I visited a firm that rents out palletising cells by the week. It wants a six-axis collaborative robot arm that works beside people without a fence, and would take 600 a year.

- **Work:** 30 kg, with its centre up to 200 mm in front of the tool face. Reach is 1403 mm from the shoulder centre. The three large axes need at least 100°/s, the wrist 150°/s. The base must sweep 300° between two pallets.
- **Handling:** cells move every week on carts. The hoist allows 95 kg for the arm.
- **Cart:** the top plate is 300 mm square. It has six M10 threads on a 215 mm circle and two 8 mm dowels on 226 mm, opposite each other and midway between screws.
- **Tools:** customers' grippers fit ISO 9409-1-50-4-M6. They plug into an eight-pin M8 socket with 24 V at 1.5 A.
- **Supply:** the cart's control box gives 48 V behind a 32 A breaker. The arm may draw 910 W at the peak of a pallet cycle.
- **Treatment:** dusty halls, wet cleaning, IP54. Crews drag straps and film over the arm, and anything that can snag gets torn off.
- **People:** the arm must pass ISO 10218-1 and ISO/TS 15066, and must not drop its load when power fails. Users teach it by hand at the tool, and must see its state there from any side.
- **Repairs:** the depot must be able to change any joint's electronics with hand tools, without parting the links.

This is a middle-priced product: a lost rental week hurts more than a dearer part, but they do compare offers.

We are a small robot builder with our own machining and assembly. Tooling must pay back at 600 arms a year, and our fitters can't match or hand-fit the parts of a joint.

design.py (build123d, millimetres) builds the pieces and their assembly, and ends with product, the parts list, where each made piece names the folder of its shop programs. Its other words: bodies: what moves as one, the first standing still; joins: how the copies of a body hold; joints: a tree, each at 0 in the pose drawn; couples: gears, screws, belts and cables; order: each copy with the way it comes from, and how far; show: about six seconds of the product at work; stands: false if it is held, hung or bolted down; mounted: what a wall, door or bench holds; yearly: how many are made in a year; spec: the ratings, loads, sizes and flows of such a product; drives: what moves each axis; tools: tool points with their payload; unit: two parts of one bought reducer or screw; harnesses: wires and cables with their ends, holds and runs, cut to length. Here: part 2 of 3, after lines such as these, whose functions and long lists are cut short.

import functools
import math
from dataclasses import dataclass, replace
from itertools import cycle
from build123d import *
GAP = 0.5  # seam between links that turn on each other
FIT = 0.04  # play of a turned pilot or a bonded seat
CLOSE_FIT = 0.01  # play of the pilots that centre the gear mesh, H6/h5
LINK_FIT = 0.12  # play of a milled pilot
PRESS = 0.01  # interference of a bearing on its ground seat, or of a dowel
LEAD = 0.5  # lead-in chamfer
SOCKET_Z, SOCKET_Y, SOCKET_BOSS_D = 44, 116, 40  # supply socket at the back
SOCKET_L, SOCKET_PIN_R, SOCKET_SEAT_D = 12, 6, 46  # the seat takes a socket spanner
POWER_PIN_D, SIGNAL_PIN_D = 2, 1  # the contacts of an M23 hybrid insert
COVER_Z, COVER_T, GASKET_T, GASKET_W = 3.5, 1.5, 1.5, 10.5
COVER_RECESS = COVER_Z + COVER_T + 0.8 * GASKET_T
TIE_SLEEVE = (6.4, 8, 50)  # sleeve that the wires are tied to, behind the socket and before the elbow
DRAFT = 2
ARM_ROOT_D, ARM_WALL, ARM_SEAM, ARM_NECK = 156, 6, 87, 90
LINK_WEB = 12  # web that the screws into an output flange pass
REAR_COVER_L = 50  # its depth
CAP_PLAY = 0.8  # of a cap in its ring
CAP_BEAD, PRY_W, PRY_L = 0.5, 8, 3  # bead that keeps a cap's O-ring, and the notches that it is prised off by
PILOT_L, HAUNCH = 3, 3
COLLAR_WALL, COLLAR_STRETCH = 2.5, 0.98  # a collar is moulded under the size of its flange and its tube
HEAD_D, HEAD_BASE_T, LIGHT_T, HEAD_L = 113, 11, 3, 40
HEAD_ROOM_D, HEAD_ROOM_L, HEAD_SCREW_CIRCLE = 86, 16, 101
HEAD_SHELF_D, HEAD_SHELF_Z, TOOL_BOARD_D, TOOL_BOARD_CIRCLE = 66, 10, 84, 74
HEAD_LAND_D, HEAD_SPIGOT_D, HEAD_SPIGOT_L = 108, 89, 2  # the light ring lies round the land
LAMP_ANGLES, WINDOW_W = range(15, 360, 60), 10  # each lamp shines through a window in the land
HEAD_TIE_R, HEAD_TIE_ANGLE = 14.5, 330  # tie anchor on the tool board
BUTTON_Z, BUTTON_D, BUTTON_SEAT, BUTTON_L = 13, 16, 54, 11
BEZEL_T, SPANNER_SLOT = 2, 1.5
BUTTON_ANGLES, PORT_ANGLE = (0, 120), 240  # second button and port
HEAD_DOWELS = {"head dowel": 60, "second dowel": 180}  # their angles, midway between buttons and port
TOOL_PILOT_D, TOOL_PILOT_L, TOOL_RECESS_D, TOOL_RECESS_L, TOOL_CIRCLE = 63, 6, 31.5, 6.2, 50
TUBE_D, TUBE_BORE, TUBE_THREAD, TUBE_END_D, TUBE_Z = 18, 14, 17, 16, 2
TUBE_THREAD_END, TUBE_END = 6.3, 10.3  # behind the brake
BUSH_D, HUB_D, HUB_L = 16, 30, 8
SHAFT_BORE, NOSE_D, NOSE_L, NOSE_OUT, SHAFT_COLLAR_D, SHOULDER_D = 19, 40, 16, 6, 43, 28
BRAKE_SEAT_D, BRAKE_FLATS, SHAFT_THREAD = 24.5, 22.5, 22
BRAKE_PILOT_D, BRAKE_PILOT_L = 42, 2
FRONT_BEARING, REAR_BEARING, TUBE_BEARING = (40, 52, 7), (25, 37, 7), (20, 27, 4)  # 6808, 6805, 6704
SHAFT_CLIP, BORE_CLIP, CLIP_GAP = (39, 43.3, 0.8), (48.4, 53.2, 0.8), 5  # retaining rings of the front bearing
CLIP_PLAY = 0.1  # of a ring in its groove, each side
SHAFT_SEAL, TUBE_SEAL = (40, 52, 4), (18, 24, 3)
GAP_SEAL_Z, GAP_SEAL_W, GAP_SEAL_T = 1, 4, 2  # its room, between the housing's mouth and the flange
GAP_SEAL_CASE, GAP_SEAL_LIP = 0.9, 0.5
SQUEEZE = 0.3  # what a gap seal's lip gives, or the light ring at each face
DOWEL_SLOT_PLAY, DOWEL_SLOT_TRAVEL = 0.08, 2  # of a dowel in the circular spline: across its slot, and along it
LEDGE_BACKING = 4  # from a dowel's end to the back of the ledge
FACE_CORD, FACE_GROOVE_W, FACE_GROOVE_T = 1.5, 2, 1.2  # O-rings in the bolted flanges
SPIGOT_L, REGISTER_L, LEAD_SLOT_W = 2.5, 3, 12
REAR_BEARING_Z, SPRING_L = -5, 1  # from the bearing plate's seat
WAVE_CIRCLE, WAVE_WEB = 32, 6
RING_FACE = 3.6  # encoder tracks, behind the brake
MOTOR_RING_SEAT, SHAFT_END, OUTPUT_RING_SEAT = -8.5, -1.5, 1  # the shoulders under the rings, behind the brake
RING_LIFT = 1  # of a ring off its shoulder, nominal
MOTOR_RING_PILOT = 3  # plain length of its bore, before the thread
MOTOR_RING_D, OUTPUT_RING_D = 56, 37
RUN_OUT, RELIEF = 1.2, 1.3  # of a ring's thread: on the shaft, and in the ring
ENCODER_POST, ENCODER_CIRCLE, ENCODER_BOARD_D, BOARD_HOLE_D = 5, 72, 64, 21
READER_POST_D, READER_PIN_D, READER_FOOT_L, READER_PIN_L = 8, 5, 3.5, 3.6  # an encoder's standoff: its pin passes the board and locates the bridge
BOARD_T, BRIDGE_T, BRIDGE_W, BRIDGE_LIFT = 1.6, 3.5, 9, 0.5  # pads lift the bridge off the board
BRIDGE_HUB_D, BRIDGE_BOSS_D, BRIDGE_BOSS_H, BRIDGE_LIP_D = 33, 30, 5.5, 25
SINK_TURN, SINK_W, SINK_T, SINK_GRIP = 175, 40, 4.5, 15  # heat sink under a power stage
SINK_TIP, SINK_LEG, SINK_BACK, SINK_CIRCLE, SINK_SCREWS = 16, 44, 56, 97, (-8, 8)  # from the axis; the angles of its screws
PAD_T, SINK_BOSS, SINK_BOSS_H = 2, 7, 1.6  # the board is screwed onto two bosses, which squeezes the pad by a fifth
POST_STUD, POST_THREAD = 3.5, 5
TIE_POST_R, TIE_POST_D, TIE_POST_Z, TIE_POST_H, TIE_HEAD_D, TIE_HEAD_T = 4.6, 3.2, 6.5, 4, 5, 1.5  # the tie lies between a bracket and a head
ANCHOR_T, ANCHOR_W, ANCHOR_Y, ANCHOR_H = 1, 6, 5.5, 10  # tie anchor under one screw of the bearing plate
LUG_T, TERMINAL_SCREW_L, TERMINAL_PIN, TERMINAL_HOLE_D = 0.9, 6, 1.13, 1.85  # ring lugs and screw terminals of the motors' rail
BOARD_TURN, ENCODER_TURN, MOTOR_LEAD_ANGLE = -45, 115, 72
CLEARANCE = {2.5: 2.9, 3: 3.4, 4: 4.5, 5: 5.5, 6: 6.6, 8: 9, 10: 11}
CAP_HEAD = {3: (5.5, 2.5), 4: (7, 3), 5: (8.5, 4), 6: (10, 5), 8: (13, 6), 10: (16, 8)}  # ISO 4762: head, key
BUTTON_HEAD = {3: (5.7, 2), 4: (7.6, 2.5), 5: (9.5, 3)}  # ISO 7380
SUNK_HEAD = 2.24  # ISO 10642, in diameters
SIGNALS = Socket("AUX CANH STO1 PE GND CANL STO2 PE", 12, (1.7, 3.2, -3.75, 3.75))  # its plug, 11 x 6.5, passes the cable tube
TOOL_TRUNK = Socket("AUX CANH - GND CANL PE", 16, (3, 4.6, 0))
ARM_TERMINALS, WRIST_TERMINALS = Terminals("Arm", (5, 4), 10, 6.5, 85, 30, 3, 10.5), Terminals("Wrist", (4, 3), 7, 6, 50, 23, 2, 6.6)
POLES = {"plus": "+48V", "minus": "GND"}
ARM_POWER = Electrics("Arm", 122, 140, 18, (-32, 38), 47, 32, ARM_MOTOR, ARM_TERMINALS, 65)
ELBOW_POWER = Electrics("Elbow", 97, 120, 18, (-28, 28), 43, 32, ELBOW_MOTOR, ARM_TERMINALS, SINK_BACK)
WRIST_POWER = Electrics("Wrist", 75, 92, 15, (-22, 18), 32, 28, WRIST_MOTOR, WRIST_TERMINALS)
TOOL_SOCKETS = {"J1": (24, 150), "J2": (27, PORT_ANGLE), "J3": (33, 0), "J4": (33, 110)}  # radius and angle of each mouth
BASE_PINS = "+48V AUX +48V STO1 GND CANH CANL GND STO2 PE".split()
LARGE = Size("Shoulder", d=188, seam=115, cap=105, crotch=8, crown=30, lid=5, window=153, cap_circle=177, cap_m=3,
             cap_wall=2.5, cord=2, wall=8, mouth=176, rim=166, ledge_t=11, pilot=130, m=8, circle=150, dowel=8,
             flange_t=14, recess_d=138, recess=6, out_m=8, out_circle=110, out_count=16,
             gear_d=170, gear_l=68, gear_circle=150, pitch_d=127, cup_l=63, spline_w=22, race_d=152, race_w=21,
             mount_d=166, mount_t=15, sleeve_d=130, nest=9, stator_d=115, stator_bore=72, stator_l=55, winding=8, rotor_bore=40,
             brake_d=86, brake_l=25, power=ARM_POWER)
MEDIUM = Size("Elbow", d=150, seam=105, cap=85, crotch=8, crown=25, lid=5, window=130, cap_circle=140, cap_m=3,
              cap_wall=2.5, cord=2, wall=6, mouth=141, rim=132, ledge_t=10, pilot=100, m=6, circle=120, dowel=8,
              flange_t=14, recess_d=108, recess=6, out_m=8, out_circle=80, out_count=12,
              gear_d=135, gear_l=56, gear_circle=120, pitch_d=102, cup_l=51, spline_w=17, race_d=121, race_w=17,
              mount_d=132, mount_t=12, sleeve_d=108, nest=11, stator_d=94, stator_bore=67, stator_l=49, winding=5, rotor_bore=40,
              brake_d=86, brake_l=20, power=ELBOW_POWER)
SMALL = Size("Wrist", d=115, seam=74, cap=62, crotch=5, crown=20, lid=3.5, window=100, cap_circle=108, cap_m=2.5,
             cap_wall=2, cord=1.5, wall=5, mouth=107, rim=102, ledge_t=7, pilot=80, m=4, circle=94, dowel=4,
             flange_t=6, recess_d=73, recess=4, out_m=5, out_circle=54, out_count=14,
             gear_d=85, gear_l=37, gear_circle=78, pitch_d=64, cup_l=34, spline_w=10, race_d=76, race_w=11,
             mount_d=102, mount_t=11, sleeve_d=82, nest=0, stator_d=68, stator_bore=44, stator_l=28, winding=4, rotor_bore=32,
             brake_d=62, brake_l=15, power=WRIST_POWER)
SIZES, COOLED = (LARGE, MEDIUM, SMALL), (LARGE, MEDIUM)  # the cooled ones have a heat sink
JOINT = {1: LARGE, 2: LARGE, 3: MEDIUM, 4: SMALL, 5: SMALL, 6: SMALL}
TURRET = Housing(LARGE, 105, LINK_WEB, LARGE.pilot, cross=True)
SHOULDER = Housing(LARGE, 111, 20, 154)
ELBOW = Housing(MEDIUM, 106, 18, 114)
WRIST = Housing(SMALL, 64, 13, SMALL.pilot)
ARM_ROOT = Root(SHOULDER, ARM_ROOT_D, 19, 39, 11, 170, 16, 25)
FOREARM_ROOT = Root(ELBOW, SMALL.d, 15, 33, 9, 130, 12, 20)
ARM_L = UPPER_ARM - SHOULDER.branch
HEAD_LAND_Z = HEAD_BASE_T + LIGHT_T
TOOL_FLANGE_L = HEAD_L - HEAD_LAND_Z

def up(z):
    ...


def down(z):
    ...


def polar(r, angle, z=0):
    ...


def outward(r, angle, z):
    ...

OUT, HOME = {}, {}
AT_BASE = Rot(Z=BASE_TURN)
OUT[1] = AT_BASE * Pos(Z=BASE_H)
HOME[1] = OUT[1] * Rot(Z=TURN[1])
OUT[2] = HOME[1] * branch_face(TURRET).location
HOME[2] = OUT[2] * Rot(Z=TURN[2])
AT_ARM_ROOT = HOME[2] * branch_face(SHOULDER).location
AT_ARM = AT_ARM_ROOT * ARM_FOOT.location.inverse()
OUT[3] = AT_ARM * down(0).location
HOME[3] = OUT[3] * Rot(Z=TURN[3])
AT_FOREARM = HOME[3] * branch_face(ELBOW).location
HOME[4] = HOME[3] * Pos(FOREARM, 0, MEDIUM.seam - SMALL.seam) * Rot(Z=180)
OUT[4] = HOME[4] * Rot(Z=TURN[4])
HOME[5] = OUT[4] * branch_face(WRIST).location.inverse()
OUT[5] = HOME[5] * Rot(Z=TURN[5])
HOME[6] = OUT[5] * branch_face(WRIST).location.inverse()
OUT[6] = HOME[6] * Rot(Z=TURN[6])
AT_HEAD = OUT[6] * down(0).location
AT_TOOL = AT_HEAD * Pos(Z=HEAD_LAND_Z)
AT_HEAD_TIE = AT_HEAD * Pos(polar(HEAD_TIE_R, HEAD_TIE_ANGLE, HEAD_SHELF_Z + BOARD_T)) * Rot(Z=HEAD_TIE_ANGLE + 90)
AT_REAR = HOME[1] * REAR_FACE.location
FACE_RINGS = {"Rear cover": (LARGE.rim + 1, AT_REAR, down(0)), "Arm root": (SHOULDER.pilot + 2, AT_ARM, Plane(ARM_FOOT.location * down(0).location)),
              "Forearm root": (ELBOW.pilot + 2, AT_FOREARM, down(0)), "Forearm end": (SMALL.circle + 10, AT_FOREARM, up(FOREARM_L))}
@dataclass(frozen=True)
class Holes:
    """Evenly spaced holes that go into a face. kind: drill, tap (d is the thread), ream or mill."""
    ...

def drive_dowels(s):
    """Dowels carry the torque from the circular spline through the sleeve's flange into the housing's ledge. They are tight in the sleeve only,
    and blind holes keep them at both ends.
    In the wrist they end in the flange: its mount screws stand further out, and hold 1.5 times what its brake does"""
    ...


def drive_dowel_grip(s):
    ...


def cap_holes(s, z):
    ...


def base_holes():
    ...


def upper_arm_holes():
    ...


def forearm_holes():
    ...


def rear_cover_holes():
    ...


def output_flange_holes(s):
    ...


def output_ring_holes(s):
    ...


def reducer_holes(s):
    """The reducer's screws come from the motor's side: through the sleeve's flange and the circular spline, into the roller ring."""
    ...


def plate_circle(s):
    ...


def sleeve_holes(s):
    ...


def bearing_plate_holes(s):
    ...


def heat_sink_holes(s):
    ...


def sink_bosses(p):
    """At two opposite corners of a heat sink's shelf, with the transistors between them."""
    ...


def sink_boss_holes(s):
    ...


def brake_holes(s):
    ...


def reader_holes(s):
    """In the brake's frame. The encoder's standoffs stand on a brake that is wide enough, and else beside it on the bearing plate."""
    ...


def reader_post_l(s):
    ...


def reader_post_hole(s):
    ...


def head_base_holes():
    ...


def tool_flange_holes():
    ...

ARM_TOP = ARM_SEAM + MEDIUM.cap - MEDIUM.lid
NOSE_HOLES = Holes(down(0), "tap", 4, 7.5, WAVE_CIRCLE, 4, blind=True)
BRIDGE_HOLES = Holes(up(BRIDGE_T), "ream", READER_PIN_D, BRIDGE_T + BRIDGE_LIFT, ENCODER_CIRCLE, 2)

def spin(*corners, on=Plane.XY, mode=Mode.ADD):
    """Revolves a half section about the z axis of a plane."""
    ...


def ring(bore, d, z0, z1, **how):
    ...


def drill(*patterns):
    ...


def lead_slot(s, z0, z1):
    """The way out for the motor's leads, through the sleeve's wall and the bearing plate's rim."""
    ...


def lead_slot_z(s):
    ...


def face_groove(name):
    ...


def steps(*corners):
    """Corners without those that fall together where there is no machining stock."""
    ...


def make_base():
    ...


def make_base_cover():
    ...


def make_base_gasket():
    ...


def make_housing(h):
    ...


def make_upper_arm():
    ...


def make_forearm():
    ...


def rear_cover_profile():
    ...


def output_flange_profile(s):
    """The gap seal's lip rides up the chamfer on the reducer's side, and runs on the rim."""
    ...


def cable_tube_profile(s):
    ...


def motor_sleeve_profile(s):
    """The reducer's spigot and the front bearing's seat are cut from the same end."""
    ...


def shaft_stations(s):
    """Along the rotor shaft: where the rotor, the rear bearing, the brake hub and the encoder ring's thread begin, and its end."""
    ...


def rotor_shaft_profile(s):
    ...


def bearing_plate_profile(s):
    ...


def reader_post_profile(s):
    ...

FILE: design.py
def head_base_profile():
    spigot, top = HEAD_SPIGOT_D - LINK_FIT, HEAD_LAND_Z + HEAD_SPIGOT_L
    return ([(HEAD_D, 0, 0.3), (HEAD_D, HEAD_BASE_T, 0.3), (HEAD_LAND_D, HEAD_BASE_T), (HEAD_LAND_D, HEAD_LAND_Z, 0.3), (spigot, HEAD_LAND_Z), (spigot, top, 0.3)],
            [(SMALL.pilot, 0, LEAD), (SMALL.pilot, PILOT_L + 1), (HEAD_SHELF_D, PILOT_L + 1),
             (HEAD_SHELF_D, HEAD_SHELF_Z), (HEAD_ROOM_D, HEAD_SHELF_Z), (HEAD_ROOM_D, top)])


def tool_flange_profile():
    """Its inside is two pockets, with a floor between them."""
    face, pilot = TOOL_FLANGE_L + TOOL_PILOT_L, TOOL_PILOT_D - PRESS
    return ([(HEAD_D, 0, 0.3), (HEAD_D, TOOL_FLANGE_L, 1), (pilot, TOOL_FLANGE_L), (pilot, face, LEAD)],
            [(HEAD_SPIGOT_D, 0, 0.3), (HEAD_SPIGOT_D, HEAD_SPIGOT_L + GAP), (HEAD_ROOM_D, HEAD_SPIGOT_L + GAP), (HEAD_ROOM_D, HEAD_ROOM_L - 1), (0, HEAD_ROOM_L - 1),
             (0, face - TOOL_RECESS_L), (TOOL_RECESS_D, face - TOOL_RECESS_L), (TOOL_RECESS_D, face, LEAD)])


def clip_groove(clip, face):
    """Both walls of the groove for a retaining ring that lies before a bearing's face."""
    return face - clip[2] - CLIP_PLAY, face + CLIP_PLAY


def turn(profile):
    outside, inside = profile
    spin(*outside, *reversed(inside))


def make_rear_cover():
    with BuildPart() as cover:
        turn(rear_cover_profile())
        face_groove("Rear cover")
        drill(*rear_cover_holes().values())
    return cover.part


def make_output_flange(s):
    with BuildPart() as flange:
        turn(output_flange_profile(s))
        ring(HUB_D + 1, s.recess_d, s.flange_t - s.recess, s.flange_t, mode=Mode.SUBTRACT)
        drill(*output_flange_holes(s).values())
    return flange.part


def make_cable_tube(s):
    with BuildPart() as tube:
        turn(cable_tube_profile(s))
    return tube.part


def make_motor_sleeve(s):
    with BuildPart() as sleeve:
        turn(motor_sleeve_profile(s))
        ring(*BORE_CLIP[:2], *clip_groove(BORE_CLIP, s.bearing_z), mode=Mode.SUBTRACT)
        lead_slot(s, lead_slot_z(s), s.sleeve_l)
        drill(*sleeve_holes(s).values())
    return sleeve.part


def make_rotor_shaft(s):
    (hub, end), clip = shaft_stations(s)[2::2], s.bearing_z - s.nose_z
    with BuildPart() as shaft:
        turn(rotor_shaft_profile(s))
        ring(*SHAFT_CLIP[:2], *clip_groove(SHAFT_CLIP, clip), mode=Mode.SUBTRACT)
        with BuildSketch(up(hub)):  # two flats drive the brake's hub
            Rectangle(NOSE_D, NOSE_D)
            Rectangle(NOSE_D, BRAKE_FLATS - FIT, mode=Mode.SUBTRACT)
        extrude(amount=end - hub, mode=Mode.SUBTRACT)
        drill(NOSE_HOLES)
    return shaft.part


def make_bearing_plate(s):
    with BuildPart() as plate:
        turn(bearing_plate_profile(s))
        lead_slot(s, -SPIGOT_L, s.plate_t)
        drill(*bearing_plate_holes(s).values())
    return plate.part


def make_reader_post(s):
    with BuildPart() as post:
        turn(reader_post_profile(s))
        drill(reader_post_hole(s))
    return post.part


def heat_sink_section(s, stock=0):
    """Its leg stands on the bearing plate beside the brake, and its shelf lies under the transistors."""
    top, under, end = s.post_l + stock, s.post_l - SINK_BOSS_H - SINK_T, s.power.shelf
    overhang = [(SINK_BACK, under), (end, under)] if end > SINK_BACK else []
    return [(SINK_LEG, -stock), (SINK_BACK, -stock), *overhang, (end, top), (SINK_TIP, top), (SINK_TIP, under), (SINK_LEG, under)]


def pad_outline(p, gap=0):
    """A heat sink's shelf without its bosses."""
    with BuildSketch() as outline:
        with Locations((SINK_TIP, 0)):
            Rectangle(p.shelf - SINK_TIP, SINK_W, align=(Align.MIN, Align.CENTER))
        with Locations(*sink_bosses(p)):
            Rectangle(SINK_BOSS + 2 * gap, SINK_BOSS + 2 * gap, mode=Mode.SUBTRACT)
    return outline.sketch


def make_heat_sink(s):
    with BuildPart() as sink:
        with BuildSketch(Plane.XZ):
            Polygon(*heat_sink_section(s), align=None)
        extrude(amount=SINK_W / 2, both=True)
        extrude(up(s.post_l) * pad_outline(s.power), -SINK_BOSS_H, mode=Mode.SUBTRACT)
        drill(*heat_sink_holes(s), *sink_boss_holes(s))
    return sink.part


def make_head_base():
    with BuildPart() as head:
        turn(head_base_profile())
        with BuildSketch(up(HEAD_BASE_T)), PolarLocations(HEAD_SCREW_CIRCLE / 2, len(LAMP_ANGLES), LAMP_ANGLES[0]):
            Rectangle(HEAD_D - HEAD_ROOM_D, WINDOW_W)
        extrude(amount=LIGHT_T + HEAD_SPIGOT_L, mode=Mode.SUBTRACT)
        drill(*head_base_holes().values())
    return head.part


def make_tool_flange():
    with BuildPart() as flange:
        turn(tool_flange_profile())
        drill(*tool_flange_holes().values())
    return flange.part


# ---------------------------------------------------------------- mouldings
def cap_flange(s):
    """Diameter and thickness of the cap's edge, which lies under the ring."""
    return s.d - 3, s.lid - s.cap_wall


def cap_spigot(s):
    return s.rim - 1.6 * s.cord  # squeezes the O-ring by a fifth


def cap_groove(s):
    return 1.5 * s.cord


def pry_notches(s):
    """Two notches under a cap's edge, which its ring hides"""
    d, t = cap_flange(s)
    with BuildPart() as notches:
        with PolarLocations((d - CAP_PLAY) / 2 - PRY_L, 2, 90):
            Box(s.d / 2, PRY_W, 0.45 * t, align=(Align.MIN, Align.CENTER, Align.MIN))
    return notches.part


def make_cap(s):
    (d, t), spigot, groove = cap_flange(s), cap_spigot(s), cap_groove(s)
    hollow, bead, depth = min(s.window - 2 * s.cap_wall, spigot - 3.2), spigot + 2 * CAP_BEAD, groove + 3 * CAP_BEAD
    with BuildPart() as cap:
        spin(*steps((0, s.lid), (s.window - CAP_PLAY - 0.2, s.lid, 0.3), (s.window - CAP_PLAY, t), (d - CAP_PLAY - 0.1, t), (d - CAP_PLAY, 0),
                    (spigot, 0), (spigot, -groove), (bead, -groove - CAP_BEAD), (bead - 0.1, -depth, 0.3),  # underside
                    (spigot - 3, -depth), (spigot - 3.2, 0), (hollow, 0), (hollow - 1, t, -s.cap_wall / 2), (0, t)))
        add(pry_notches(s), mode=Mode.SUBTRACT)
        with BuildSketch():  # notches for the ring's screws
            with PolarLocations(s.cap_circle / 2 + s.cap_m, 4, 45):
                SlotCenterToCenter(2 * s.cap_m, CLEARANCE[s.cap_m])
        extrude(amount=t, mode=Mode.SUBTRACT)
    return cap.part


def make_cap_ring(s):
    d, t = cap_flange(s)
    with BuildPart() as cap_ring:
        spin((s.window, t), (d, t), (d + 0.1, 0), (s.d, 0), (s.d - 0.2, s.lid, -0.6), (s.window + 0.1, s.lid))
        with Locations(up(s.lid)), PolarLocations(s.cap_circle / 2, 4, 45):
            CounterSinkHole(CLEARANCE[s.cap_m] / 2, SUNK_HEAD * s.cap_m / 2, s.cap_wall, 90)
    return cap_ring.part


def make_collar(r):
    d, grip = r.housing.size.d, COLLAR_STRETCH * r.flange_d
    taper = (ARM_ROOT_D - MEDIUM.d) / (ARM_L - ARM_NECK) if r == ARM_ROOT else 0
    tube = r.tube_d - taper * (r.collar - r.flange_t - 8)
    lip = COLLAR_STRETCH * tube
    with BuildPart() as collar:
        spin((grip, 0), (d, 0), (d, r.band, -3), (tube + 2, r.collar), (lip, r.collar), (lip, r.collar - COLLAR_WALL), (grip, r.band))
    return collar.part


def make_light_ring():
    """Drawn free. It is the head's seal too, and is squeezed until the tool flange meets the land."""
    t = LIGHT_T + 2 * SQUEEZE
    with BuildPart() as light:
        spin((HEAD_LAND_D, 0), (HEAD_D - 0.6, 0), (HEAD_D - 0.8, t), (HEAD_LAND_D + 0.2, t))
    return light.part


def make_tube_bridge(stock=0):
    """Die-cast. Holds the bearing of the cable tube's end, and the headed post that the wires are tied to"""
    seat, width, lean = TUBE_BEARING[1] + FIT / 2, TUBE_BEARING[2], 2 * math.tan(math.radians(2 * DRAFT))
    bracket, head = width + GAP, TIE_POST_Z + TIE_POST_H
    with BuildPart() as bridge:
        with BuildSketch() as outline:
            SlotCenterToCenter(ENCODER_CIRCLE, BRIDGE_W)
            Circle(BRIDGE_HUB_D / 2)
            fillet([v for v in outline.vertices() if abs(v.X) < BRIDGE_HUB_D / 2], 3)
        extrude(amount=BRIDGE_T, taper=2 * DRAFT)
        spin((0, BRIDGE_T), (BRIDGE_BOSS_D, BRIDGE_T), (BRIDGE_BOSS_D - lean * (BRIDGE_BOSS_H - BRIDGE_T), BRIDGE_BOSS_H), (0, BRIDGE_BOSS_H))
        with BuildSketch(down(0)), PolarLocations(ENCODER_CIRCLE / 2, 2):
            Circle(READER_POST_D / 2)
        extrude(amount=BRIDGE_LIFT + stock, taper=2 * DRAFT)
        mouth = [(seat - stock, 0)] if stock else [(seat + 0.6, 0), (seat, 0.3)]
        spin((0, 0), *mouth, (seat - 2 * stock, width - stock / 2), (BRIDGE_LIP_D, width - stock / 2),
             (BRIDGE_LIP_D, BRIDGE_BOSS_H), (0, BRIDGE_BOSS_H), mode=Mode.SUBTRACT)
        with BuildSketch(up(bracket)), Locations(((TIE_POST_R + BRIDGE_BOSS_D / 2 - GAP) / 2, 0)):
            SlotOverall(BRIDGE_BOSS_D / 2 - GAP - TIE_POST_R, TIE_HEAD_D + 2)
        extrude(amount=TIE_POST_Z - bracket, taper=2 * DRAFT)
        ring(0, TIE_POST_D, bracket + GAP, head, on=Plane((TIE_POST_R + TIE_POST_D / 2 + 0.2, 0, 0)))
        spin((0, head), (TIE_HEAD_D, head), (TIE_HEAD_D, head + TIE_HEAD_T, -0.7), (0, head + TIE_HEAD_T), on=Plane((TIE_POST_R + TIE_HEAD_D / 2, 0, 0)))
        if not stock:
            with Locations(*BRIDGE_HOLES.spots):
                CounterSinkHole(BRIDGE_HOLES.d / 2, SUNK_HEAD * 3 / 2, BRIDGE_HOLES.depth, 90)
    return bridge.part


# ---------------------------------------------------------------- circuit boards
def peg_holes(mouth, pegs):
    """Holes for the pegs of a socket whose mouth faces along x."""
    d, behind, *across = pegs
    with Locations(*[mouth * Pos(-behind, y) for y in across]):
        Circle(d / 2, mode=Mode.SUBTRACT)


def terminal_places(p):
    """Plus and minus, on both sides of the socket that faces the branch."""
    return [Rot(Z=-BOARD_TURN) * Pos(p.terminal_x, side * p.terminals.apart / 2) for side in (1, -1)]


def make_drive_board(p):
    branch_w = p.terminals.apart + p.terminals.side
    with BuildPart() as board:
        with BuildSketch() as outline:
            Circle(p.board_d / 2)
            Circle(BOARD_HOLE_D / 2, mode=Mode.SUBTRACT)
            for mouth, socket, width in ((Pos(*p.motor_socket) * Rot(Z=90), p.motor, p.motor.notch_w), (Rot(Z=-BOARD_TURN) * Pos(p.side_socket, 0), SIGNALS, branch_w)):
                with Locations(mouth):  # room for the plug and the lugs
                    RectangleRounded(p.board_d, width, 2, align=(Align.MIN, Align.CENTER), mode=Mode.SUBTRACT)
                peg_holes(mouth, socket.pegs)
            fillet([v for v in outline.vertices() if v.Y > 1 and math.hypot(v.X, v.Y) > p.board_d / 2 - 0.1], 1.5)
            peg_holes(Rot(Z=BOARD_TURN + 180) * Pos(-p.centre_socket, 0), SIGNALS.pegs)
            with PolarLocations(p.post_circle / 2, 4):
                Circle(1.6, mode=Mode.SUBTRACT)
            with Locations(*terminal_places(p)), p.terminals.pins:
                Circle(TERMINAL_HOLE_D / 2, mode=Mode.SUBTRACT)
            for boss in sink_bosses(p):
                with Locations(Rot(Z=SINK_TURN - BOARD_TURN) * Pos(*boss)):
                    Circle(1.6, mode=Mode.SUBTRACT)
        extrude(amount=BOARD_T)
    return board.part


def make_encoder_board():
    with BuildPart() as board:
        with BuildSketch() as outline:
            Circle(ENCODER_BOARD_D / 2)
            SlotCenterToCenter(ENCODER_CIRCLE, BRIDGE_W)
            fillet([v for v in outline.vertices() if abs(v.X) < ENCODER_BOARD_D / 2], 1)
            Circle(BOARD_HOLE_D / 2, mode=Mode.SUBTRACT)
            with PolarLocations(ENCODER_CIRCLE / 2, 2):
                Circle(READER_PIN_D / 2 + 0.05, mode=Mode.SUBTRACT)
        extrude(amount=BOARD_T)
    return board.part


def make_tool_board():
    with BuildPart() as board:
        with BuildSketch():
            Circle(TOOL_BOARD_D / 2)
            Circle(BOARD_HOLE_D / 2, mode=Mode.SUBTRACT)
            r, angle = TOOL_SOCKETS["J1"]
            peg_holes(Rot(Z=angle + 180) * Pos(-r, 0), TOOL_TRUNK.pegs)
            with Locations(polar(HEAD_TIE_R, HEAD_TIE_ANGLE)):
                Circle(1.6, mode=Mode.SUBTRACT)
            with PolarLocations(TOOL_BOARD_CIRCLE / 2, 3, 60):
                Circle(1.6, mode=Mode.SUBTRACT)
        extrude(amount=BOARD_T)
    return board.part


# ---------------------------------------------------------------- bought parts
# A reducer is the high-torque cup set of its size, at full length. The gear maker delivers it in a crossed roller bearing that lies round the cup,
# as for other collaborative arms: a housed unit, with the bearing before the cup, is too long and too wide for these housings.
def race(s, play):
    """The crossed rollers of an output bearing are a V on its outer ring"""
    d, middle, half = s.race_d + play, s.race_w / 2, s.race_w / 5
    return [(d, middle - half), (d - 2 * half, middle), (d, middle + half)]


def make_output_ring(s):
    boss, floor = 0.63 * s.pitch_d + 1, s.diaphragm_z - 1
    with BuildPart() as inner:
        spin((HUB_D + 2, -s.recess, LEAD), (s.recess_d - 1, -s.recess, LEAD), (s.recess_d - 1, GAP), (s.race_d, GAP), *race(s, 0), (s.race_d, s.race_w),
             (s.cup_room, s.race_w), (s.cup_room, floor, -2.5), (boss, floor), (boss, s.cup_z), (HUB_D + 2, s.cup_z))
        drill(output_ring_holes(s))
    return inner.part


def make_roller_ring(s):
    with BuildPart() as outer:
        spin((s.gear_d, s.spline_z), (s.gear_d, 1, LEAD), (s.race_d + 0.1, 1), *race(s, 0.1), (s.race_d + 0.1, s.race_w + 1),
             (s.cup_room, s.race_w + 1), (s.cup_room, s.spline_z))
        drill(reducer_holes(s)["ring"])
    return outer.part


def make_circular_spline(s):
    """Its pilot alone centres it. The dowels bear on the flanks of radial slots, which the gear maker grinds in one set-up with the pilot."""
    dowels = drive_dowels(s)["spline"]
    with BuildPart() as spline:
        spin((s.pitch_d + 0.1, s.spline_z), (s.gear_d, s.spline_z), (s.gear_d, s.gear_l, LEAD), (s.pitch_d + 4, s.gear_l),
             (s.pitch_d + 4, s.cup_end), (s.pitch_d + 0.1, s.cup_end))
        drill(reducer_holes(s)["spline"])
        with BuildSketch(dowels.face), PolarLocations(dowels.circle / 2, dowels.count, dowels.start):
            SlotCenterToCenter(DOWEL_SLOT_TRAVEL, dowels.d + DOWEL_SLOT_PLAY)
        extrude(amount=-dowels.depth, mode=Mode.SUBTRACT)
    return spline.part


def make_flexspline(s):
    boss, floor = 0.63 * s.pitch_d, s.diaphragm_z
    with BuildPart() as cup:
        spin((HUB_D, s.cup_z, 0.3), (boss, s.cup_z), (boss, floor), (s.pitch_d, floor, -2), (s.pitch_d, s.cup_end),
             (s.pitch_d - 2, s.cup_end), (s.pitch_d - 2, floor + 1, -1), (HUB_D, floor + 1))
    return cup.part


def make_wave_generator(s):
    d, seat, dish = s.pitch_d - 2.1, s.gear_l + s.nose_z, FRONT_BEARING[1] + 10
    hollow = [(dish, s.cup_end), (dish, s.cup_end - s.nest)] if s.nest else []
    with BuildPart() as cam:
        spin((SHAFT_BORE, seat - WAVE_WEB), (0.7 * d, seat - WAVE_WEB), (0.7 * d, s.spline_z), (d, s.spline_z, LEAD),
             (d, s.cup_end), *hollow, (NOSE_D, s.cup_end - s.nest), (NOSE_D, seat), (SHAFT_BORE, seat))
        drill(Holes(up(seat), "drill", CLEARANCE[4], WAVE_WEB, WAVE_CIRCLE, 4))
    return cam.part


def make_stator(s):
    with BuildPart() as stator:
        ring(s.stator_bore, s.stator_d, s.winding, s.stator_l - s.winding)
        spin((s.stator_bore + 3, 0, -2), (s.stator_d - 5, 0, -2), (s.stator_d - 5, s.stator_l, -1), (s.stator_bore + 3, s.stator_l, -2))
    return stator.part


def make_plain_ring(bore, d, length):
    """A rotor or spacer; also the wave washer, as the ring that its waves fill"""
    with BuildPart() as plain:
        ring(bore, d, 0, length)
    return plain.part


def make_retaining_ring(bore, d, t):
    with BuildPart() as clip:
        ring(bore, d, 0, t)
        Box(d, CLIP_GAP, t, align=(Align.MIN, Align.CENTER, Align.MIN), mode=Mode.SUBTRACT)
    return clip.part


def make_bearing_ring(sizes, outer):
    bore, d, width = sizes
    split = bore + 0.32 * (d - bore)
    groove = lambda at: [(at, width / 2 - 1.5), (at - 1.8, width / 2, -1), (at, width / 2 + 1.5)]  # the balls are a bead on the outer ring
    with BuildPart() as bearing:
        if outer:
            spin((split + 0.1, 0), (d, 0, 0.3), (d, width, 0.3), (split + 0.1, width), *reversed(groove(split + 0.1)))
        else:
            spin((bore, 0, 0.3), (split, 0), *groove(split), (split, width), (bore, width, 0.3))
    return bearing.part


def make_seal(bore, d, width):
    """Drawn as fitted: its rim is 0.2 larger than the bore, and its lip tighter than the shaft"""
    with BuildPart() as seal:
        spin((bore + 1, 0), (d, 0, 0.3), (d, width, 0.3), (bore + 1, width), (bore, 0.6 * width), (bore, 0.4 * width))
    return seal.part


def make_gap_seal(s):
    """Drawn free. Its steel-cored case is pressed into the housing; a thin greased lip, which points outward, runs on the flange."""
    case, lip, root, web = s.mouth - 2 * GAP_SEAL_CASE, s.flange_d - 2 * SQUEEZE, s.flange_d + 2 * SQUEEZE, GAP_SEAL_W - GAP_SEAL_CASE
    with BuildPart() as seal:
        spin((case, 0), (s.mouth, 0), (s.mouth, GAP_SEAL_W, 0.3), (root, GAP_SEAL_W), (root, web), (lip, 0.8), (lip, 0.5),
             (lip + 2 * GAP_SEAL_LIP, 0.5), (root + 2 * GAP_SEAL_LIP, web), (case, web))
    return seal.part


def make_o_ring(bore, cord):
    with BuildPart() as o_ring:
        Torus((bore + cord) / 2, cord / 2)
    return o_ring.part


def o_ring_bore(s):
    return math.floor(cap_spigot(s))


def make_brake(s):
    with BuildPart() as brake:
        spin((HUB_D + 2, 0), (s.brake_d, 0, LEAD), (s.brake_d, s.brake_l, 0.3), (HUB_D + 2, s.brake_l))
        ring(0, s.brake_d - 14, 2.9, 6.1, mode=Mode.SUBTRACT)
        ring(0, BRAKE_PILOT_D, 0, 3, mode=Mode.SUBTRACT)
        drill(brake_holes(s), *[reader_holes(s)] * (s.brake_d > ENCODER_CIRCLE))
    return brake.part


def make_brake_disc(s):
    with BuildPart() as disc:
        ring(0, HUB_D, 0, s.brake_l + MOTOR_RING_SEAT - GAP)
        ring(0, s.brake_d - 16, 3, 6)
        with BuildSketch():
            Circle(BRAKE_SEAT_D / 2)
            Rectangle(HUB_D, BRAKE_FLATS, mode=Mode.INTERSECT)
        extrude(amount=s.brake_l, mode=Mode.SUBTRACT)
    return disc.part


def spanner_slots(d, z0, z1):
    """Two slots in a rim, for a slotted socket."""
    with BuildSketch(up(z0)) as slots, PolarLocations(d / 2, 2):
        Rectangle(2, SPANNER_SLOT)
    extrude(slots.sketch, z1 - z0, mode=Mode.SUBTRACT)


def make_motor_encoder_ring():
    """Its hub is centred on the plain of the shaft's end, and screwed up against the gauge."""
    seat, floor, recess, room = MOTOR_RING_SEAT + RING_LIFT, OUTPUT_RING_SEAT + 0.3, OUTPUT_RING_D + 2, SHAFT_THREAD + 4
    with BuildPart() as track:
        spin((SHAFT_THREAD + FIT / 2, seat, 0.3), (HUB_D, seat), (HUB_D, GAP), (MOTOR_RING_D, GAP), (MOTOR_RING_D, RING_FACE), (recess, RING_FACE), (recess, floor),
             (room, floor), (room, SHAFT_END), (SHAFT_THREAD, SHAFT_END), (SHAFT_THREAD, seat + MOTOR_RING_PILOT), (SHAFT_THREAD + FIT / 2, seat + MOTOR_RING_PILOT - 0.1))
        drill(Holes(up(floor), "drill", 2, floor - GAP, HUB_D + 4, 2))  # for a pin spanner
    return track.part


def make_output_encoder_ring():
    """Its hub is centred on the cable tube's ground end, is screwed up against the gauge, and runs in the bridge's bearing."""
    seat, hub, top = OUTPUT_RING_SEAT + RING_LIFT, TUBE_BEARING[0] - CLOSE_FIT, ENCODER_POST + BOARD_T + BRIDGE_LIFT + TUBE_BEARING[2]
    with BuildPart() as track:
        spin((TUBE_THREAD + 0.2, seat), (OUTPUT_RING_D, seat), (OUTPUT_RING_D, RING_FACE), (hub, RING_FACE), (hub, top, 0.3), (TUBE_END_D, top, 0.3),
             (TUBE_END_D, TUBE_THREAD_END + 3 * LEAD), (TUBE_THREAD, TUBE_THREAD_END + 2 * LEAD), (TUBE_THREAD, seat + RELIEF), (TUBE_THREAD + 0.2, seat + RUN_OUT))
        spanner_slots(OUTPUT_RING_D, seat, RING_FACE)
    return track.part


def make_thermal_pad(p):
    """Drawn free."""
    with BuildPart() as pad:
        extrude(pad_outline(p, GAP), PAD_T)
    return pad.part


def make_terminal(t, m):
    with BuildPart() as terminal:
        with BuildSketch():
            Rectangle(t.side, t.side)
            Circle(m / 2, mode=Mode.SUBTRACT)
        extrude(amount=t.height)
        with t.pins:
            Box(TERMINAL_PIN, TERMINAL_PIN, BOARD_T + GAP, align=(Align.CENTER, Align.CENTER, Align.MAX))
    return terminal.part


def make_cable_bush():
    with BuildPart() as bush:
        spin((BUSH_D - 2, -1, -0.9), (BUSH_D + 4, -1), (BUSH_D + 4, 0), (BUSH_D - FIT, 0), (BUSH_D - FIT, 4.5, 0.3), (BUSH_D - 2, 4.5, 0.3))
    return bush.part


def make_tie_anchor():
    with BuildPart() as anchor:
        with BuildSketch():
            Circle(ANCHOR_W / 2)
            Rectangle(ANCHOR_W - 1, ANCHOR_Y + 2, align=(Align.CENTER, Align.MIN))
            Circle(1.6, mode=Mode.SUBTRACT)
        extrude(amount=ANCHOR_T)
        with Locations((ANCHOR_W / 2 - 1.5, ANCHOR_Y, 0)):
            Box(2, 4, ANCHOR_H, align=(Align.CENTER, Align.CENTER, Align.MIN))
        with Locations((ANCHOR_W / 2 - 0.5, ANCHOR_Y, ANCHOR_H)):  # a hook keeps the tie on
            Box(4, 4, TIE_HEAD_T, align=(Align.MAX, Align.CENTER, Align.MIN))
    return anchor.part


def make_post(length):
    """A hexagonal spacer with an M3 stud below and an M3 thread above."""
    with BuildPart() as post:
        with BuildSketch():
            RegularPolygon(2.5, 6, major_radius=False)
        extrude(amount=length)
        ring(0, 3, -POST_STUD, 0)
        ring(0, 3, max(length - POST_THREAD, 0.8), length, mode=Mode.SUBTRACT)
    return post.part


def make_nut():
    with BuildPart() as nut:  # ISO 4032, M3
        with BuildSketch():
            RegularPolygon(2.75, 6, major_radius=False)
            Circle(1.5, mode=Mode.SUBTRACT)
        extrude(amount=2.4)
    return nut.part

@functools.cache
def make_screw(m, length):
    head, key = CAP_HEAD[m]
    with BuildPart() as screw:
        spin((0, -length), (m, -length, 0.075 * m), (m, 0), (head, 0), (head, m, 0.1 * m), (0, m))
        with BuildSketch(up(m)):
            RegularPolygon(key / 2, 6, major_radius=False)
        extrude(amount=-0.55 * m, mode=Mode.SUBTRACT)
    return screw.part


@functools.cache
def make_sunk_screw(m, length):
    with BuildPart() as screw:
        spin((0, -length), (m, -length, 0.1 * m), (m, -(SUNK_HEAD - 1) * m / 2), (SUNK_HEAD * m, 0), (0, 0))
        with BuildSketch():
            RegularPolygon((m - 1) / 2, 6, major_radius=False)
        extrude(amount=-0.44 * m, mode=Mode.SUBTRACT)
    return screw.part


@functools.cache
def make_button_screw(m, length):
    head, key = BUTTON_HEAD[m]
    with BuildPart() as screw:
        with BuildSketch(Plane.XZ):
            with BuildLine():
                side = Polyline((0.4 * m, 0.55 * m), (0, 0.55 * m), (0, -length), (0.4 * m, -length), (m / 2, 0.1 * m - length),
                                (m / 2, 0), (head / 2, 0), (head / 2, 0.1 * m))
                RadiusArc(side @ 0, side @ 1, m)
            make_face()
        revolve(axis=Axis.Z)
        with BuildSketch(up(0.55 * m)):
            RegularPolygon(key / 2, 6, major_radius=False)
        extrude(amount=-0.35 * m, mode=Mode.SUBTRACT)
    return screw.part


@functools.cache
def make_dowel(d, length):
    with BuildPart() as dowel:
        spin((0, 0), (d + PRESS, 0, 0.1 * d), (d + PRESS, length, 0.1 * d), (0, length))  # ISO 2338, m6
    return dowel.part


def make_button():
    with BuildPart() as button:
        spin((0, -BUTTON_L), (12, -BUTTON_L), (12, 0), (BUTTON_D, 0), (BUTTON_D, BEZEL_T, LEAD), (12.5, BEZEL_T), (12.5, 1.2), (12, 1.2), (12, 2.3, 0.3), (0, 2.3))
        spanner_slots(BUTTON_D, LEAD, BEZEL_T)
    return button.part


def make_tool_port():
    with BuildPart() as port:
        spin((0, -BUTTON_L), (12, -BUTTON_L), (12, 0), (BUTTON_D, 0), (BUTTON_D, BEZEL_T, LEAD), (8, BEZEL_T), (8, -5), (5.5, -5), (5.5, 1), (0, 1))
        spanner_slots(BUTTON_D, LEAD, BEZEL_T)
    return port.part


def make_base_socket():
    with BuildPart() as socket:
        with BuildSketch():
            RegularPolygon(14, 6, major_radius=False)
        extrude(amount=4)
        spin((0, -SOCKET_L), (25, -SOCKET_L), (25, 1), (23, 1), (23, 20, LEAD), (19, 20), (19, 8), (0, 8))
        with BuildSketch(up(8)):
            for net, place in zip(BASE_PINS, PolarLocations(SOCKET_PIN_R, len(BASE_PINS)).local_locations):
                with Locations(place):
                    Circle((POWER_PIN_D if net in (*POLES.values(), "PE") else SIGNAL_PIN_D) / 2)
        extrude(amount=8)
    return socket.part


# ---------------------------------------------------------------- places
BODIES = ("base", "turret", "upper arm", "forearm", "wrist 1", "wrist 2", "tool")
HOME_BODY = dict(zip(JOINT, ("turret", "upper arm", "forearm", "forearm", "wrist 1", "wrist 2")))
OUT_BODY = dict(zip(JOINT, ("base", "turret", "upper arm", "wrist 1", "wrist 2", "tool")))
HOUSING = dict(zip(JOINT, ("Turret housing-1", "Shoulder housing-1", "Elbow housing-1", "Wrist housing-1", "Wrist housing-2", "Wrist housing-3")))
# Each cap: its size, its seat and its body.
CAPS = {**{f"J{j}": (s, HOME[j] * Pos(Z=s.top), HOME_BODY[j]) for j, s in JOINT.items()},
        "rear": (LARGE, AT_REAR * Pos(Z=REAR_COVER_L), "turret"), "arm": (MEDIUM, AT_ARM * Pos(Z=ARM_TOP), "upper arm")}


def joints_of(kind):
    return [j for j, s in JOINT.items() if kind in (None, s) or kind == COOLED and s in COOLED]


def in_drives(piece, z, kind=None, frames=HOME, angle=0):
    """A copy in each drive of one size, in the cooled ones, or in all; z gives its height from the drive's size."""
    return [frames[j] * Pos(Z=z(JOINT[j])) * Rot(Z=angle) * piece for j in joints_of(kind)]


def on_caps(piece, size, z=0):
    return [seat * Pos(Z=z) * piece for s, seat, _ in CAPS.values() if s == size]


def face_ring(name):
    bore, frame, face = FACE_RINGS[name]
    return frame * face.offset(-FACE_GROOVE_T / 2).location * make_o_ring(bore, FACE_CORD)


def heads(frame, holes, lift=0):
    """Places for screws that go into a pattern from its face; lift is the thickness that they clamp onto it."""
    return [frame * spot * Pos(Z=lift - (holes.seat[1] if holes.seat else 0)) for spot in holes.spots]


def heads_behind(frame, holes):
    """Places for screws that pass a pattern from its far side."""
    return [frame * spot * down(-holes.depth).location for spot in holes.spots]


def terminal_seats(j):
    return [HOME[j] * Pos(Z=JOINT[j].board_z + BOARD_T) * Rot(Z=BOARD_TURN) * place for place in terminal_places(JOINT[j].power)]


def terminals(t, pole):
    piece = make_terminal(t, t.threads[pole])
    return [terminal_seats(j)[pole] * piece for j, s in JOINT.items() if s.power.terminals == t]


def fastenings():
    """Each set of screws or dowels: its standard size, its body and its places."""
    # Screws in drives and flanges are class 12.9, and are set with thread locker, which has no join of its own
    # On aluminium they are tightened to what it bears, 260 MPa under the head: M4 to 3.5 N m, M6 to 10, M8 to 25. On steel: M5 to 9, M8 to 37.
    # Each output flange goes onto its link with anaerobic flange sealant, which has no join either
    sets = {}
    lengths = {LARGE: (25, 20, 45, 25, 25), MEDIUM: (25, 20, 35, 20, 20), SMALL: (14, 10, 25, 16, 16)}
    for j, s in JOINT.items():
        link, output, reducer, ledge_screw, brake_screw = lengths[s]
        flange, home, out, sleeve = output_flange_holes(s), HOME_BODY[j], OUT_BODY[j], HOME[j] * Pos(Z=s.sleeve_z)
        plate, brake = HOME[j] * Pos(Z=s.plate_z), HOME[j] * Pos(Z=s.brake_z) * Rot(Z=ENCODER_TURN)
        sink, grip, t = HOME[j] * Pos(Z=s.brake_z) * Rot(Z=SINK_TURN), drive_dowel_grip(s), s.power.terminals
        rest = grip if s.turned_round else s.mount_t + s.ledge_t - LEDGE_BACKING
        sets |= {
            f"J{j} link": (f"M{s.m}x{link}", out, heads_behind(OUT[j], flange["link"]) if s.turned_round else heads(OUT[j], flange["link"], LINK_WEB)),
            f"J{j} dowel": (f"{s.dowel}x{2 * s.dowel}", out, heads(OUT[j], flange["dowel"], -s.dowel - LEAD)),
            f"J{j} output": (f"M{s.out_m}x{output}", out, heads(OUT[j], flange["output"])),
            f"J{j} reducer": (f"M{s.m}x{reducer}", home, heads(sleeve, reducer_holes(s)["sleeve"])),
            f"J{j} drive dowel": (f"{s.m}x{grip + rest}", home, heads(sleeve, drive_dowels(s)["sleeve"], -rest)),
            f"J{j} mount": (f"M{s.m}x{ledge_screw}", home, heads_behind(sleeve, replace(sleeve_holes(s)["mount"], depth=s.mount_t + s.ledge_t))),
            f"J{j} wave": ("M4x12", f"rotor {j}", heads(sleeve * Pos(Z=s.nose_z), NOSE_HOLES, WAVE_WEB)),
            f"J{j} plate": (f"M3x{s.plate_t + 6}", home, [place * Pos(Z=0 if k else ANCHOR_T) for k,
                                                          place in enumerate(heads(plate, bearing_plate_holes(s)["plate"]))]),
            f"J{j} brake": (f"M3x{brake_screw}", home, heads(brake, brake_holes(s))),
            f"J{j} bridge": ("sunk M3x8", home, heads(brake, reader_holes(s), reader_post_l(s) + BOARD_T + BRIDGE_HOLES.depth)),
            f"J{j} board": ("M3x6", home, [*heads(plate, bearing_plate_holes(s)["post"], s.post_l + BOARD_T),
                                           *(heads(sink, hole, BOARD_T)[0] for hole in sink_boss_holes(s))])}
        for pole, m, seat in zip(POLES, t.threads, terminal_seats(j)):  # the rail ends at the last joint, with one lug
            sets[f"J{j} {pole}"] = (f"button M{m}x{TERMINAL_SCREW_L}", home, [seat * Pos(Z=t.height + LUG_T * (1 if j == max(JOINT) else 2))])
        if s in COOLED:
            sets[f"J{j} sink"] = ("M3x20", home, [heads(sink, hole)[0] for hole in heat_sink_holes(s)])
    for name, (s, seat, body) in CAPS.items():
        sets[f"{name} cap"] = (f"sunk M{s.cap_m}x{8 if s == SMALL else 10}", body, heads(seat, cap_holes(s, 0), s.lid))
    arm, forearm, base, head = upper_arm_holes(), forearm_holes(), base_holes(), head_base_holes()
    return sets | {
        "arm root": (f"M6x{ARM_ROOT.screw_l}", "upper arm", heads_behind(AT_ARM, arm["root"])),
        "arm dowel": ("5x10", "upper arm", heads(AT_ARM, arm["root dowel"], -5.5)),
        "forearm root": (f"M6x{FOREARM_ROOT.screw_l}", "forearm", heads_behind(AT_FOREARM, forearm["root"])),
        "forearm dowel": ("5x10", "forearm", heads(AT_FOREARM, forearm["root dowel"], -5.5)),
        "wrist": ("M4x14", "forearm", heads_behind(AT_FOREARM, forearm["wrist"])),
        "wrist dowel": ("4x8", "forearm", heads(AT_FOREARM, forearm["wrist dowel"], -4.5)),
        "rear cover": ("M4x40", "turret", heads(AT_REAR, rear_cover_holes()["rear"])),
        "earth": ("M4x8", "base", heads(AT_BASE, base["earth"])),
        "inner earth": ("M4x8", "base", heads(AT_BASE, base["inner earth"], 0.8)),
        "tie post": ("M6x60", "base", heads(AT_BASE, base["tie post"], TIE_SLEEVE[2])),
        "arm tie post": ("M6x60", "upper arm", [heads_behind(AT_ARM, arm["tie post"])[0] * Pos(Z=TIE_SLEEVE[2])]),
        "base cover": ("M3x8", "base", heads(AT_BASE, base["cover"], COVER_RECESS - COVER_Z)),
        "head": ("M4x25", "tool", heads(AT_TOOL, tool_flange_holes()["head"])),
        "head dowel": ("4x12", "tool", [heads(AT_HEAD, head[name], -6)[0] for name in HEAD_DOWELS]),
        "head tie": ("M3x6", "tool", [AT_HEAD_TIE * Pos(Z=ANCHOR_T)]),
        "tool board": ("M3x6", "tool", heads(AT_HEAD, head["board"], BOARD_T))}


FASTENINGS = fastenings()


def fastener(size):
    """The piece's name, its standard and its function."""
    if size.startswith("sunk"):
        return f"Cap screw {size[5:]}", f"ISO10642 {size[5:]}", make_sunk_screw
    if size.startswith("button"):
        return f"Terminal screw {size[7:]}", f"ISO7380 {size[7:]}", make_button_screw
    return (f"Screw {size}", f"ISO4762 {size}", make_screw) if size[0] == "M" else (f"Dowel {size}", f"ISO2338 {size}", make_dowel)


def fasteners(size):
    """All copies of one standard size."""
    piece = fastener(size)[2](*map(float, size.split("M")[-1].split("x")))
    return [place * piece for other, _, places in FASTENINGS.values() if other == size for place in places]


def posts(s):
    piece = make_post(s.post_l)
    return [place * piece for j in joints_of(s) for place in heads(HOME[j] * Pos(Z=s.plate_z), bearing_plate_holes(s)["post"])]


def encoder_posts(*sizes):
    piece = make_reader_post(sizes[0])
    return [place * piece for s in sizes for j in joints_of(s) for place in heads(HOME[j] * Pos(Z=s.brake_z) * Rot(Z=ENCODER_TURN), reader_holes(s))]


def make_rotor(s):
    return make_plain_ring(s.rotor_bore, s.stator_bore - 1, s.stator_l - 2 * s.winding)


if __name__ == "__main__":
    seam = lambda s: 0
    gear = lambda s: s.flange_t
    sleeve = lambda s: s.sleeve_z
    nose = lambda s: s.sleeve_z + s.nose_z
    stator = lambda s: s.sleeve_z + s.stator_z
    rotor = lambda s: stator(s) + s.winding
    front = lambda s: s.sleeve_z + s.bearing_z
    rear = lambda s: s.plate_z + REAR_BEARING_Z
    plate = lambda s: s.plate_z
    brake = lambda s: s.brake_z
    board = lambda s: s.board_z
    mouth = lambda s: GAP_SEAL_Z
    shelf = lambda s: s.board_z - SINK_BOSS_H
    bridge = lambda s: s.bridge_z
    button, anchor = make_button(), make_tie_anchor()
    anchor_places = [*(HOME[j] * Pos(plate_circle(s) / 2, 0, s.brake_z) for j, s in JOINT.items()), AT_HEAD_TIE]
    tie_post = make_plain_ring(*TIE_SLEEVE)
    assembly = Compound(children=[
        AT_BASE * make_base(),  # Base-1
        HOME[1] * make_housing(TURRET),  # Turret housing-1
        AT_REAR * make_rear_cover(),  # Rear cover-1
        HOME[2] * make_housing(SHOULDER),  # Shoulder housing-1
        AT_ARM * make_upper_arm(),  # Upper arm-1
        AT_ARM_ROOT * make_collar(ARM_ROOT),  # Upper arm collar-1
        HOME[3] * make_housing(ELBOW),  # Elbow housing-1
        AT_FOREARM * make_forearm(),  # Forearm-1
        AT_FOREARM * make_collar(FOREARM_ROOT),  # Forearm collar-1
        *in_drives(make_housing(WRIST), seam, SMALL),  # Wrist housing
        AT_HEAD * make_head_base(),  # Head base-1
        AT_HEAD * Pos(Z=HEAD_BASE_T - SQUEEZE) * make_light_ring(),  # Light ring-1
        AT_HEAD * Pos(Z=HEAD_SHELF_Z) * make_tool_board(),  # Tool board-1
        AT_TOOL * make_tool_flange(),  # Tool flange-1
        *[AT_TOOL * outward(BUTTON_SEAT, angle, BUTTON_Z).location * button for angle in BUTTON_ANGLES],  # Button
        AT_TOOL * outward(BUTTON_SEAT, PORT_ANGLE, BUTTON_Z).location * make_tool_port(),  # Tool port-1
        AT_BASE * outward(SOCKET_Y, 90, SOCKET_Z).location * make_base_socket(),  # Base socket-1
        AT_BASE * Pos(Z=COVER_Z + COVER_T) * make_base_gasket(),  # Base gasket-1
        AT_BASE * Pos(Z=COVER_Z) * make_base_cover(),  # Base cover-1
        heads(AT_BASE, base_holes()["tie post"])[0] * tie_post,  # Tie post-1
        heads_behind(AT_ARM, upper_arm_holes()["tie post"])[0] * tie_post,  # Tie post-2
        face_ring("Rear cover"),  # Rear cover O-ring-1
        face_ring("Arm root"),  # Arm root O-ring-1
        face_ring("Forearm root"),  # Forearm root O-ring-1
        face_ring("Forearm end"),  # Forearm end O-ring-1
        *on_caps(make_cap(LARGE), LARGE),  # Shoulder cap
        *on_caps(make_cap_ring(LARGE), LARGE),  # Shoulder cap ring
        *on_caps(make_o_ring(o_ring_bore(LARGE), LARGE.cord), LARGE, -0.8 * LARGE.cord),  # Shoulder O-ring
        *in_drives(make_output_flange(LARGE), seam, LARGE, OUT),  # Shoulder output flange
        *in_drives(make_gap_seal(LARGE), mouth, LARGE),  # Shoulder gap seal
        *in_drives(make_cable_tube(LARGE), lambda s: TUBE_Z, LARGE, OUT),  # Shoulder cable tube
        *in_drives(make_output_ring(LARGE), gear, LARGE, OUT),  # Shoulder output ring
        *in_drives(make_flexspline(LARGE), gear, LARGE, OUT),  # Shoulder flexspline
        *in_drives(make_roller_ring(LARGE), gear, LARGE),  # Shoulder roller ring
        *in_drives(make_circular_spline(LARGE), gear, LARGE),  # Shoulder circular spline
        *in_drives(make_wave_generator(LARGE), gear, LARGE),  # Shoulder wave generator
        *in_drives(make_motor_sleeve(LARGE), sleeve, LARGE),  # Shoulder motor sleeve
        *in_drives(make_stator(LARGE), stator, LARGE),  # Shoulder stator
        *in_drives(make_rotor(LARGE), rotor, LARGE),  # Shoulder rotor
        *in_drives(make_rotor_shaft(LARGE), nose, LARGE),  # Shoulder rotor shaft
        *in_drives(make_bearing_plate(LARGE), plate, LARGE),  # Shoulder bearing plate
        *in_drives(make_brake(LARGE), brake, LARGE, angle=ENCODER_TURN),  # Shoulder brake
        *in_drives(make_brake_disc(LARGE), brake, LARGE),  # Shoulder brake disc
        *in_drives(make_heat_sink(LARGE), brake, LARGE, angle=SINK_TURN),  # Shoulder heat sink
        *posts(LARGE),  # Shoulder standoff
        *on_caps(make_cap(MEDIUM), MEDIUM),  # Elbow cap
        *on_caps(make_cap_ring(MEDIUM), MEDIUM),  # Elbow cap ring
        *on_caps(make_o_ring(o_ring_bore(MEDIUM), MEDIUM.cord), MEDIUM, -0.8 * MEDIUM.cord),  # Elbow O-ring
        *in_drives(make_output_flange(MEDIUM), seam, MEDIUM, OUT),  # Elbow output flange
        *in_drives(make_gap_seal(MEDIUM), mouth, MEDIUM),  # Elbow gap seal
        *in_drives(make_cable_tube(MEDIUM), lambda s: TUBE_Z, MEDIUM, OUT),  # Elbow cable tube
        *in_drives(make_output_ring(MEDIUM), gear, MEDIUM, OUT),  # Elbow output ring
        *in_drives(make_flexspline(MEDIUM), gear, MEDIUM, OUT),  # Elbow flexspline
        *in_drives(make_roller_ring(MEDIUM), gear, MEDIUM),  # Elbow roller ring
        *in_drives(make_circular_spline(MEDIUM), gear, MEDIUM),  # Elbow circular spline
        *in_drives(make_wave_generator(MEDIUM), gear, MEDIUM),  # Elbow wave generator
        *in_drives(make_motor_sleeve(MEDIUM), sleeve, MEDIUM),  # Elbow motor sleeve
        *in_drives(make_stator(MEDIUM), stator, MEDIUM),  # Elbow stator
        *in_drives(make_rotor(MEDIUM), rotor, MEDIUM),  # Elbow rotor
        *in_drives(make_rotor_shaft(MEDIUM), nose, MEDIUM),  # Elbow rotor shaft
        *in_drives(make_bearing_plate(MEDIUM), plate, MEDIUM),  # Elbow bearing plate
        *in_drives(make_brake(MEDIUM), brake, MEDIUM, angle=ENCODER_TURN),  # Elbow brake
        *in_drives(make_brake_disc(MEDIUM), brake, MEDIUM),  # Elbow brake disc
        *in_drives(make_heat_sink(MEDIUM), brake, MEDIUM, angle=SINK_TURN),  # Elbow heat sink
        *posts(MEDIUM),  # Elbow standoff
        *on_caps(make_cap(SMALL), SMALL),  # Wrist cap
        *on_caps(make_cap_ring(SMALL), SMALL),  # Wrist cap ring
        *on_caps(make_o_ring(o_ring_bore(SMALL), SMALL.cord), SMALL, -0.8 * SMALL.cord),  # Wrist O-ring
        *in_drives(make_output_flange(SMALL), seam, SMALL, OUT),  # Wrist output flange
        *in_drives(make_gap_seal(SMALL), mouth, SMALL),  # Wrist gap seal
        *in_drives(make_cable_tube(SMALL), lambda s: TUBE_Z, SMALL, OUT),  # Wrist cable tube
        *in_drives(make_output_ring(SMALL), gear, SMALL, OUT),  # Wrist output ring
        *in_drives(make_flexspline(SMALL), gear, SMALL, OUT),  # Wrist flexspline
        *in_drives(make_roller_ring(SMALL), gear, SMALL),  # Wrist roller ring
        *in_drives(make_circular_spline(SMALL), gear, SMALL),  # Wrist circular spline
        *in_drives(make_wave_generator(SMALL), gear, SMALL),  # Wrist wave generator
        *in_drives(make_motor_sleeve(SMALL), sleeve, SMALL),  # Wrist motor sleeve
        *in_drives(make_stator(SMALL), stator, SMALL),  # Wrist stator
        *in_drives(make_rotor(SMALL), rotor, SMALL),  # Wrist rotor
        *in_drives(make_rotor_shaft(SMALL), nose, SMALL),  # Wrist rotor shaft
        *in_drives(make_bearing_plate(SMALL), plate, SMALL),  # Wrist bearing plate
        *in_drives(make_brake(SMALL), brake, SMALL, angle=ENCODER_TURN),  # Wrist brake
        *in_drives(make_brake_disc(SMALL), brake, SMALL),  # Wrist brake disc
        *posts(SMALL),  # Wrist standoff
        *in_drives(make_drive_board(ARM_POWER), board, LARGE, angle=BOARD_TURN),  # Arm drive board
        *in_drives(make_drive_board(ELBOW_POWER), board, MEDIUM, angle=BOARD_TURN),  # Elbow drive board
        *in_drives(make_drive_board(WRIST_POWER), board, SMALL, angle=BOARD_TURN),  # Wrist drive board
        *terminals(ARM_TERMINALS, 0),  # Arm plus terminal
        *terminals(ARM_TERMINALS, 1),  # Arm minus terminal
        *terminals(WRIST_TERMINALS, 0),  # Wrist plus terminal
        *terminals(WRIST_TERMINALS, 1),  # Wrist minus terminal
        *in_drives(make_thermal_pad(ARM_POWER), shelf, LARGE, angle=SINK_TURN),  # Thermal pad
        *in_drives(make_thermal_pad(ELBOW_POWER), shelf, MEDIUM, angle=SINK_TURN),  # Elbow thermal pad
        *in_drives(make_cable_bush(), lambda s: -PILOT_L, frames=OUT),  # Cable bush
        *in_drives(make_seal(*SHAFT_SEAL), lambda s: s.sleeve_z - SPIGOT_L - s.nest),  # Shaft seal
        *in_drives(make_retaining_ring(*SHAFT_CLIP), lambda s: front(s) - SHAFT_CLIP[2]),  # Shaft retaining ring
        *in_drives(make_retaining_ring(*BORE_CLIP), lambda s: front(s) - BORE_CLIP[2]),  # Bore retaining ring
        *in_drives(make_seal(*TUBE_SEAL), nose),  # Tube seal
        *in_drives(make_bearing_ring(FRONT_BEARING, True), front),  # Front bearing outer ring
        *in_drives(make_bearing_ring(FRONT_BEARING, False), front),  # Front bearing inner ring
        *in_drives(make_bearing_ring(REAR_BEARING, True), rear),  # Rear bearing outer ring
        *in_drives(make_bearing_ring(REAR_BEARING, False), rear),  # Rear bearing inner ring
        *in_drives(make_plain_ring(32, 36.5, SPRING_L + 0.2), lambda s: rear(s) + REAR_BEARING[2] - 0.2),  # Wave washer
        *in_drives(make_bearing_ring(TUBE_BEARING, True), bridge),  # Tube bearing outer ring
        *in_drives(make_bearing_ring(TUBE_BEARING, False), bridge),  # Tube bearing inner ring
        *in_drives(make_motor_encoder_ring(), lambda s: s.brake_end),  # Motor encoder ring
        *in_drives(make_output_encoder_ring(), lambda s: s.brake_end, frames=OUT),  # Output encoder ring
        *[place * anchor for place in anchor_places],  # Tie anchor
        AT_HEAD_TIE * down(-BOARD_T).location * make_nut(),  # Anchor nut-1
        *encoder_posts(LARGE, MEDIUM),  # Encoder standoff
        *encoder_posts(SMALL),  # Wrist encoder standoff
        *in_drives(make_encoder_board(), lambda s: s.brake_end + ENCODER_POST, angle=ENCODER_TURN),  # Encoder board
        *in_drives(make_tube_bridge(), bridge, angle=ENCODER_TURN),  # Tube bridge
        *fasteners("sunk M2.5x8"),  # Cap screw M2.5x8
        *fasteners("sunk M3x8"),  # Cap screw M3x8
        *fasteners("sunk M3x10"),  # Cap screw M3x10
        *fasteners("button M3x6"),  # Terminal screw M3x6
        *fasteners("button M4x6"),  # Terminal screw M4x6
        *fasteners("button M5x6"),  # Terminal screw M5x6
        *fasteners("4x8"),  # Dowel 4x8
        *fasteners("4x12"),  # Dowel 4x12
        *fasteners("5x10"),  # Dowel 5x10
        *fasteners("6x26"),  # Dowel 6x26
        *fasteners("8x16"),  # Dowel 8x16
        *fasteners("8x32"),  # Dowel 8x32
        *fasteners("M3x6"),  # Screw M3x6
        *fasteners("M3x8"),  # Screw M3x8
        *fasteners("M3x10"),  # Screw M3x10
        *fasteners("M3x12"),  # Screw M3x12
        *fasteners("M3x16"),  # Screw M3x16
        *fasteners("M3x20"),  # Screw M3x20
        *fasteners("M3x25"),  # Screw M3x25
        *fasteners("M4x8"),  # Screw M4x8
        *fasteners("M4x12"),  # Screw M4x12
        *fasteners("M4x14"),  # Screw M4x14
        *fasteners("M4x16"),  # Screw M4x16
        *fasteners("M4x25"),  # Screw M4x25
        *fasteners("M4x40"),  # Screw M4x40
        *fasteners("M5x10"),  # Screw M5x10
        *fasteners("M6x20"),  # Screw M6x20
        *fasteners("M6x25"),  # Screw M6x25
        *fasteners("M6x35"),  # Screw M6x35
        *fasteners("M6x60"),  # Screw M6x60
        *fasteners("M8x20"),  # Screw M8x20
        *fasteners("M8x25"),  # Screw M8x25
        *fasteners("M8x45"),  # Screw M8x45
    ])


# ---------------------------------------------------------------- names of copies
def sized(j, what):
    """The copy of a sized piece that joint j has."""
    return f"{JOINT[j].name} {what}-{joints_of(JOINT[j]).index(j) + 1}"


def drive_board(j):
    return f"{JOINT[j].power.name} drive board-{joints_of(JOINT[j]).index(j) + 1}"


def capped(cap, what):
    s = CAPS[cap][0]
    return f"{s.name} {what}-{[name for name in CAPS if CAPS[name][0] == s].index(cap) + 1}"


def board_posts(j):
    first = 4 * joints_of(JOINT[j]).index(j)
    return [f"{JOINT[j].name} standoff-{first + k}" for k in (1, 2, 3, 4)]


def reader_posts(j):
    name, k = ("Wrist encoder standoff", joints_of(SMALL).index(j)) if JOINT[j] == SMALL else ("Encoder standoff", j - 1)
    return [f"{name}-{2 * k + 1}", f"{name}-{2 * k + 2}"]


def terminal(j, pole):
    t = JOINT[j].power.terminals
    return f"{t.name} {pole} terminal-{[k for k, s in JOINT.items() if s.power.terminals == t].index(j) + 1}"
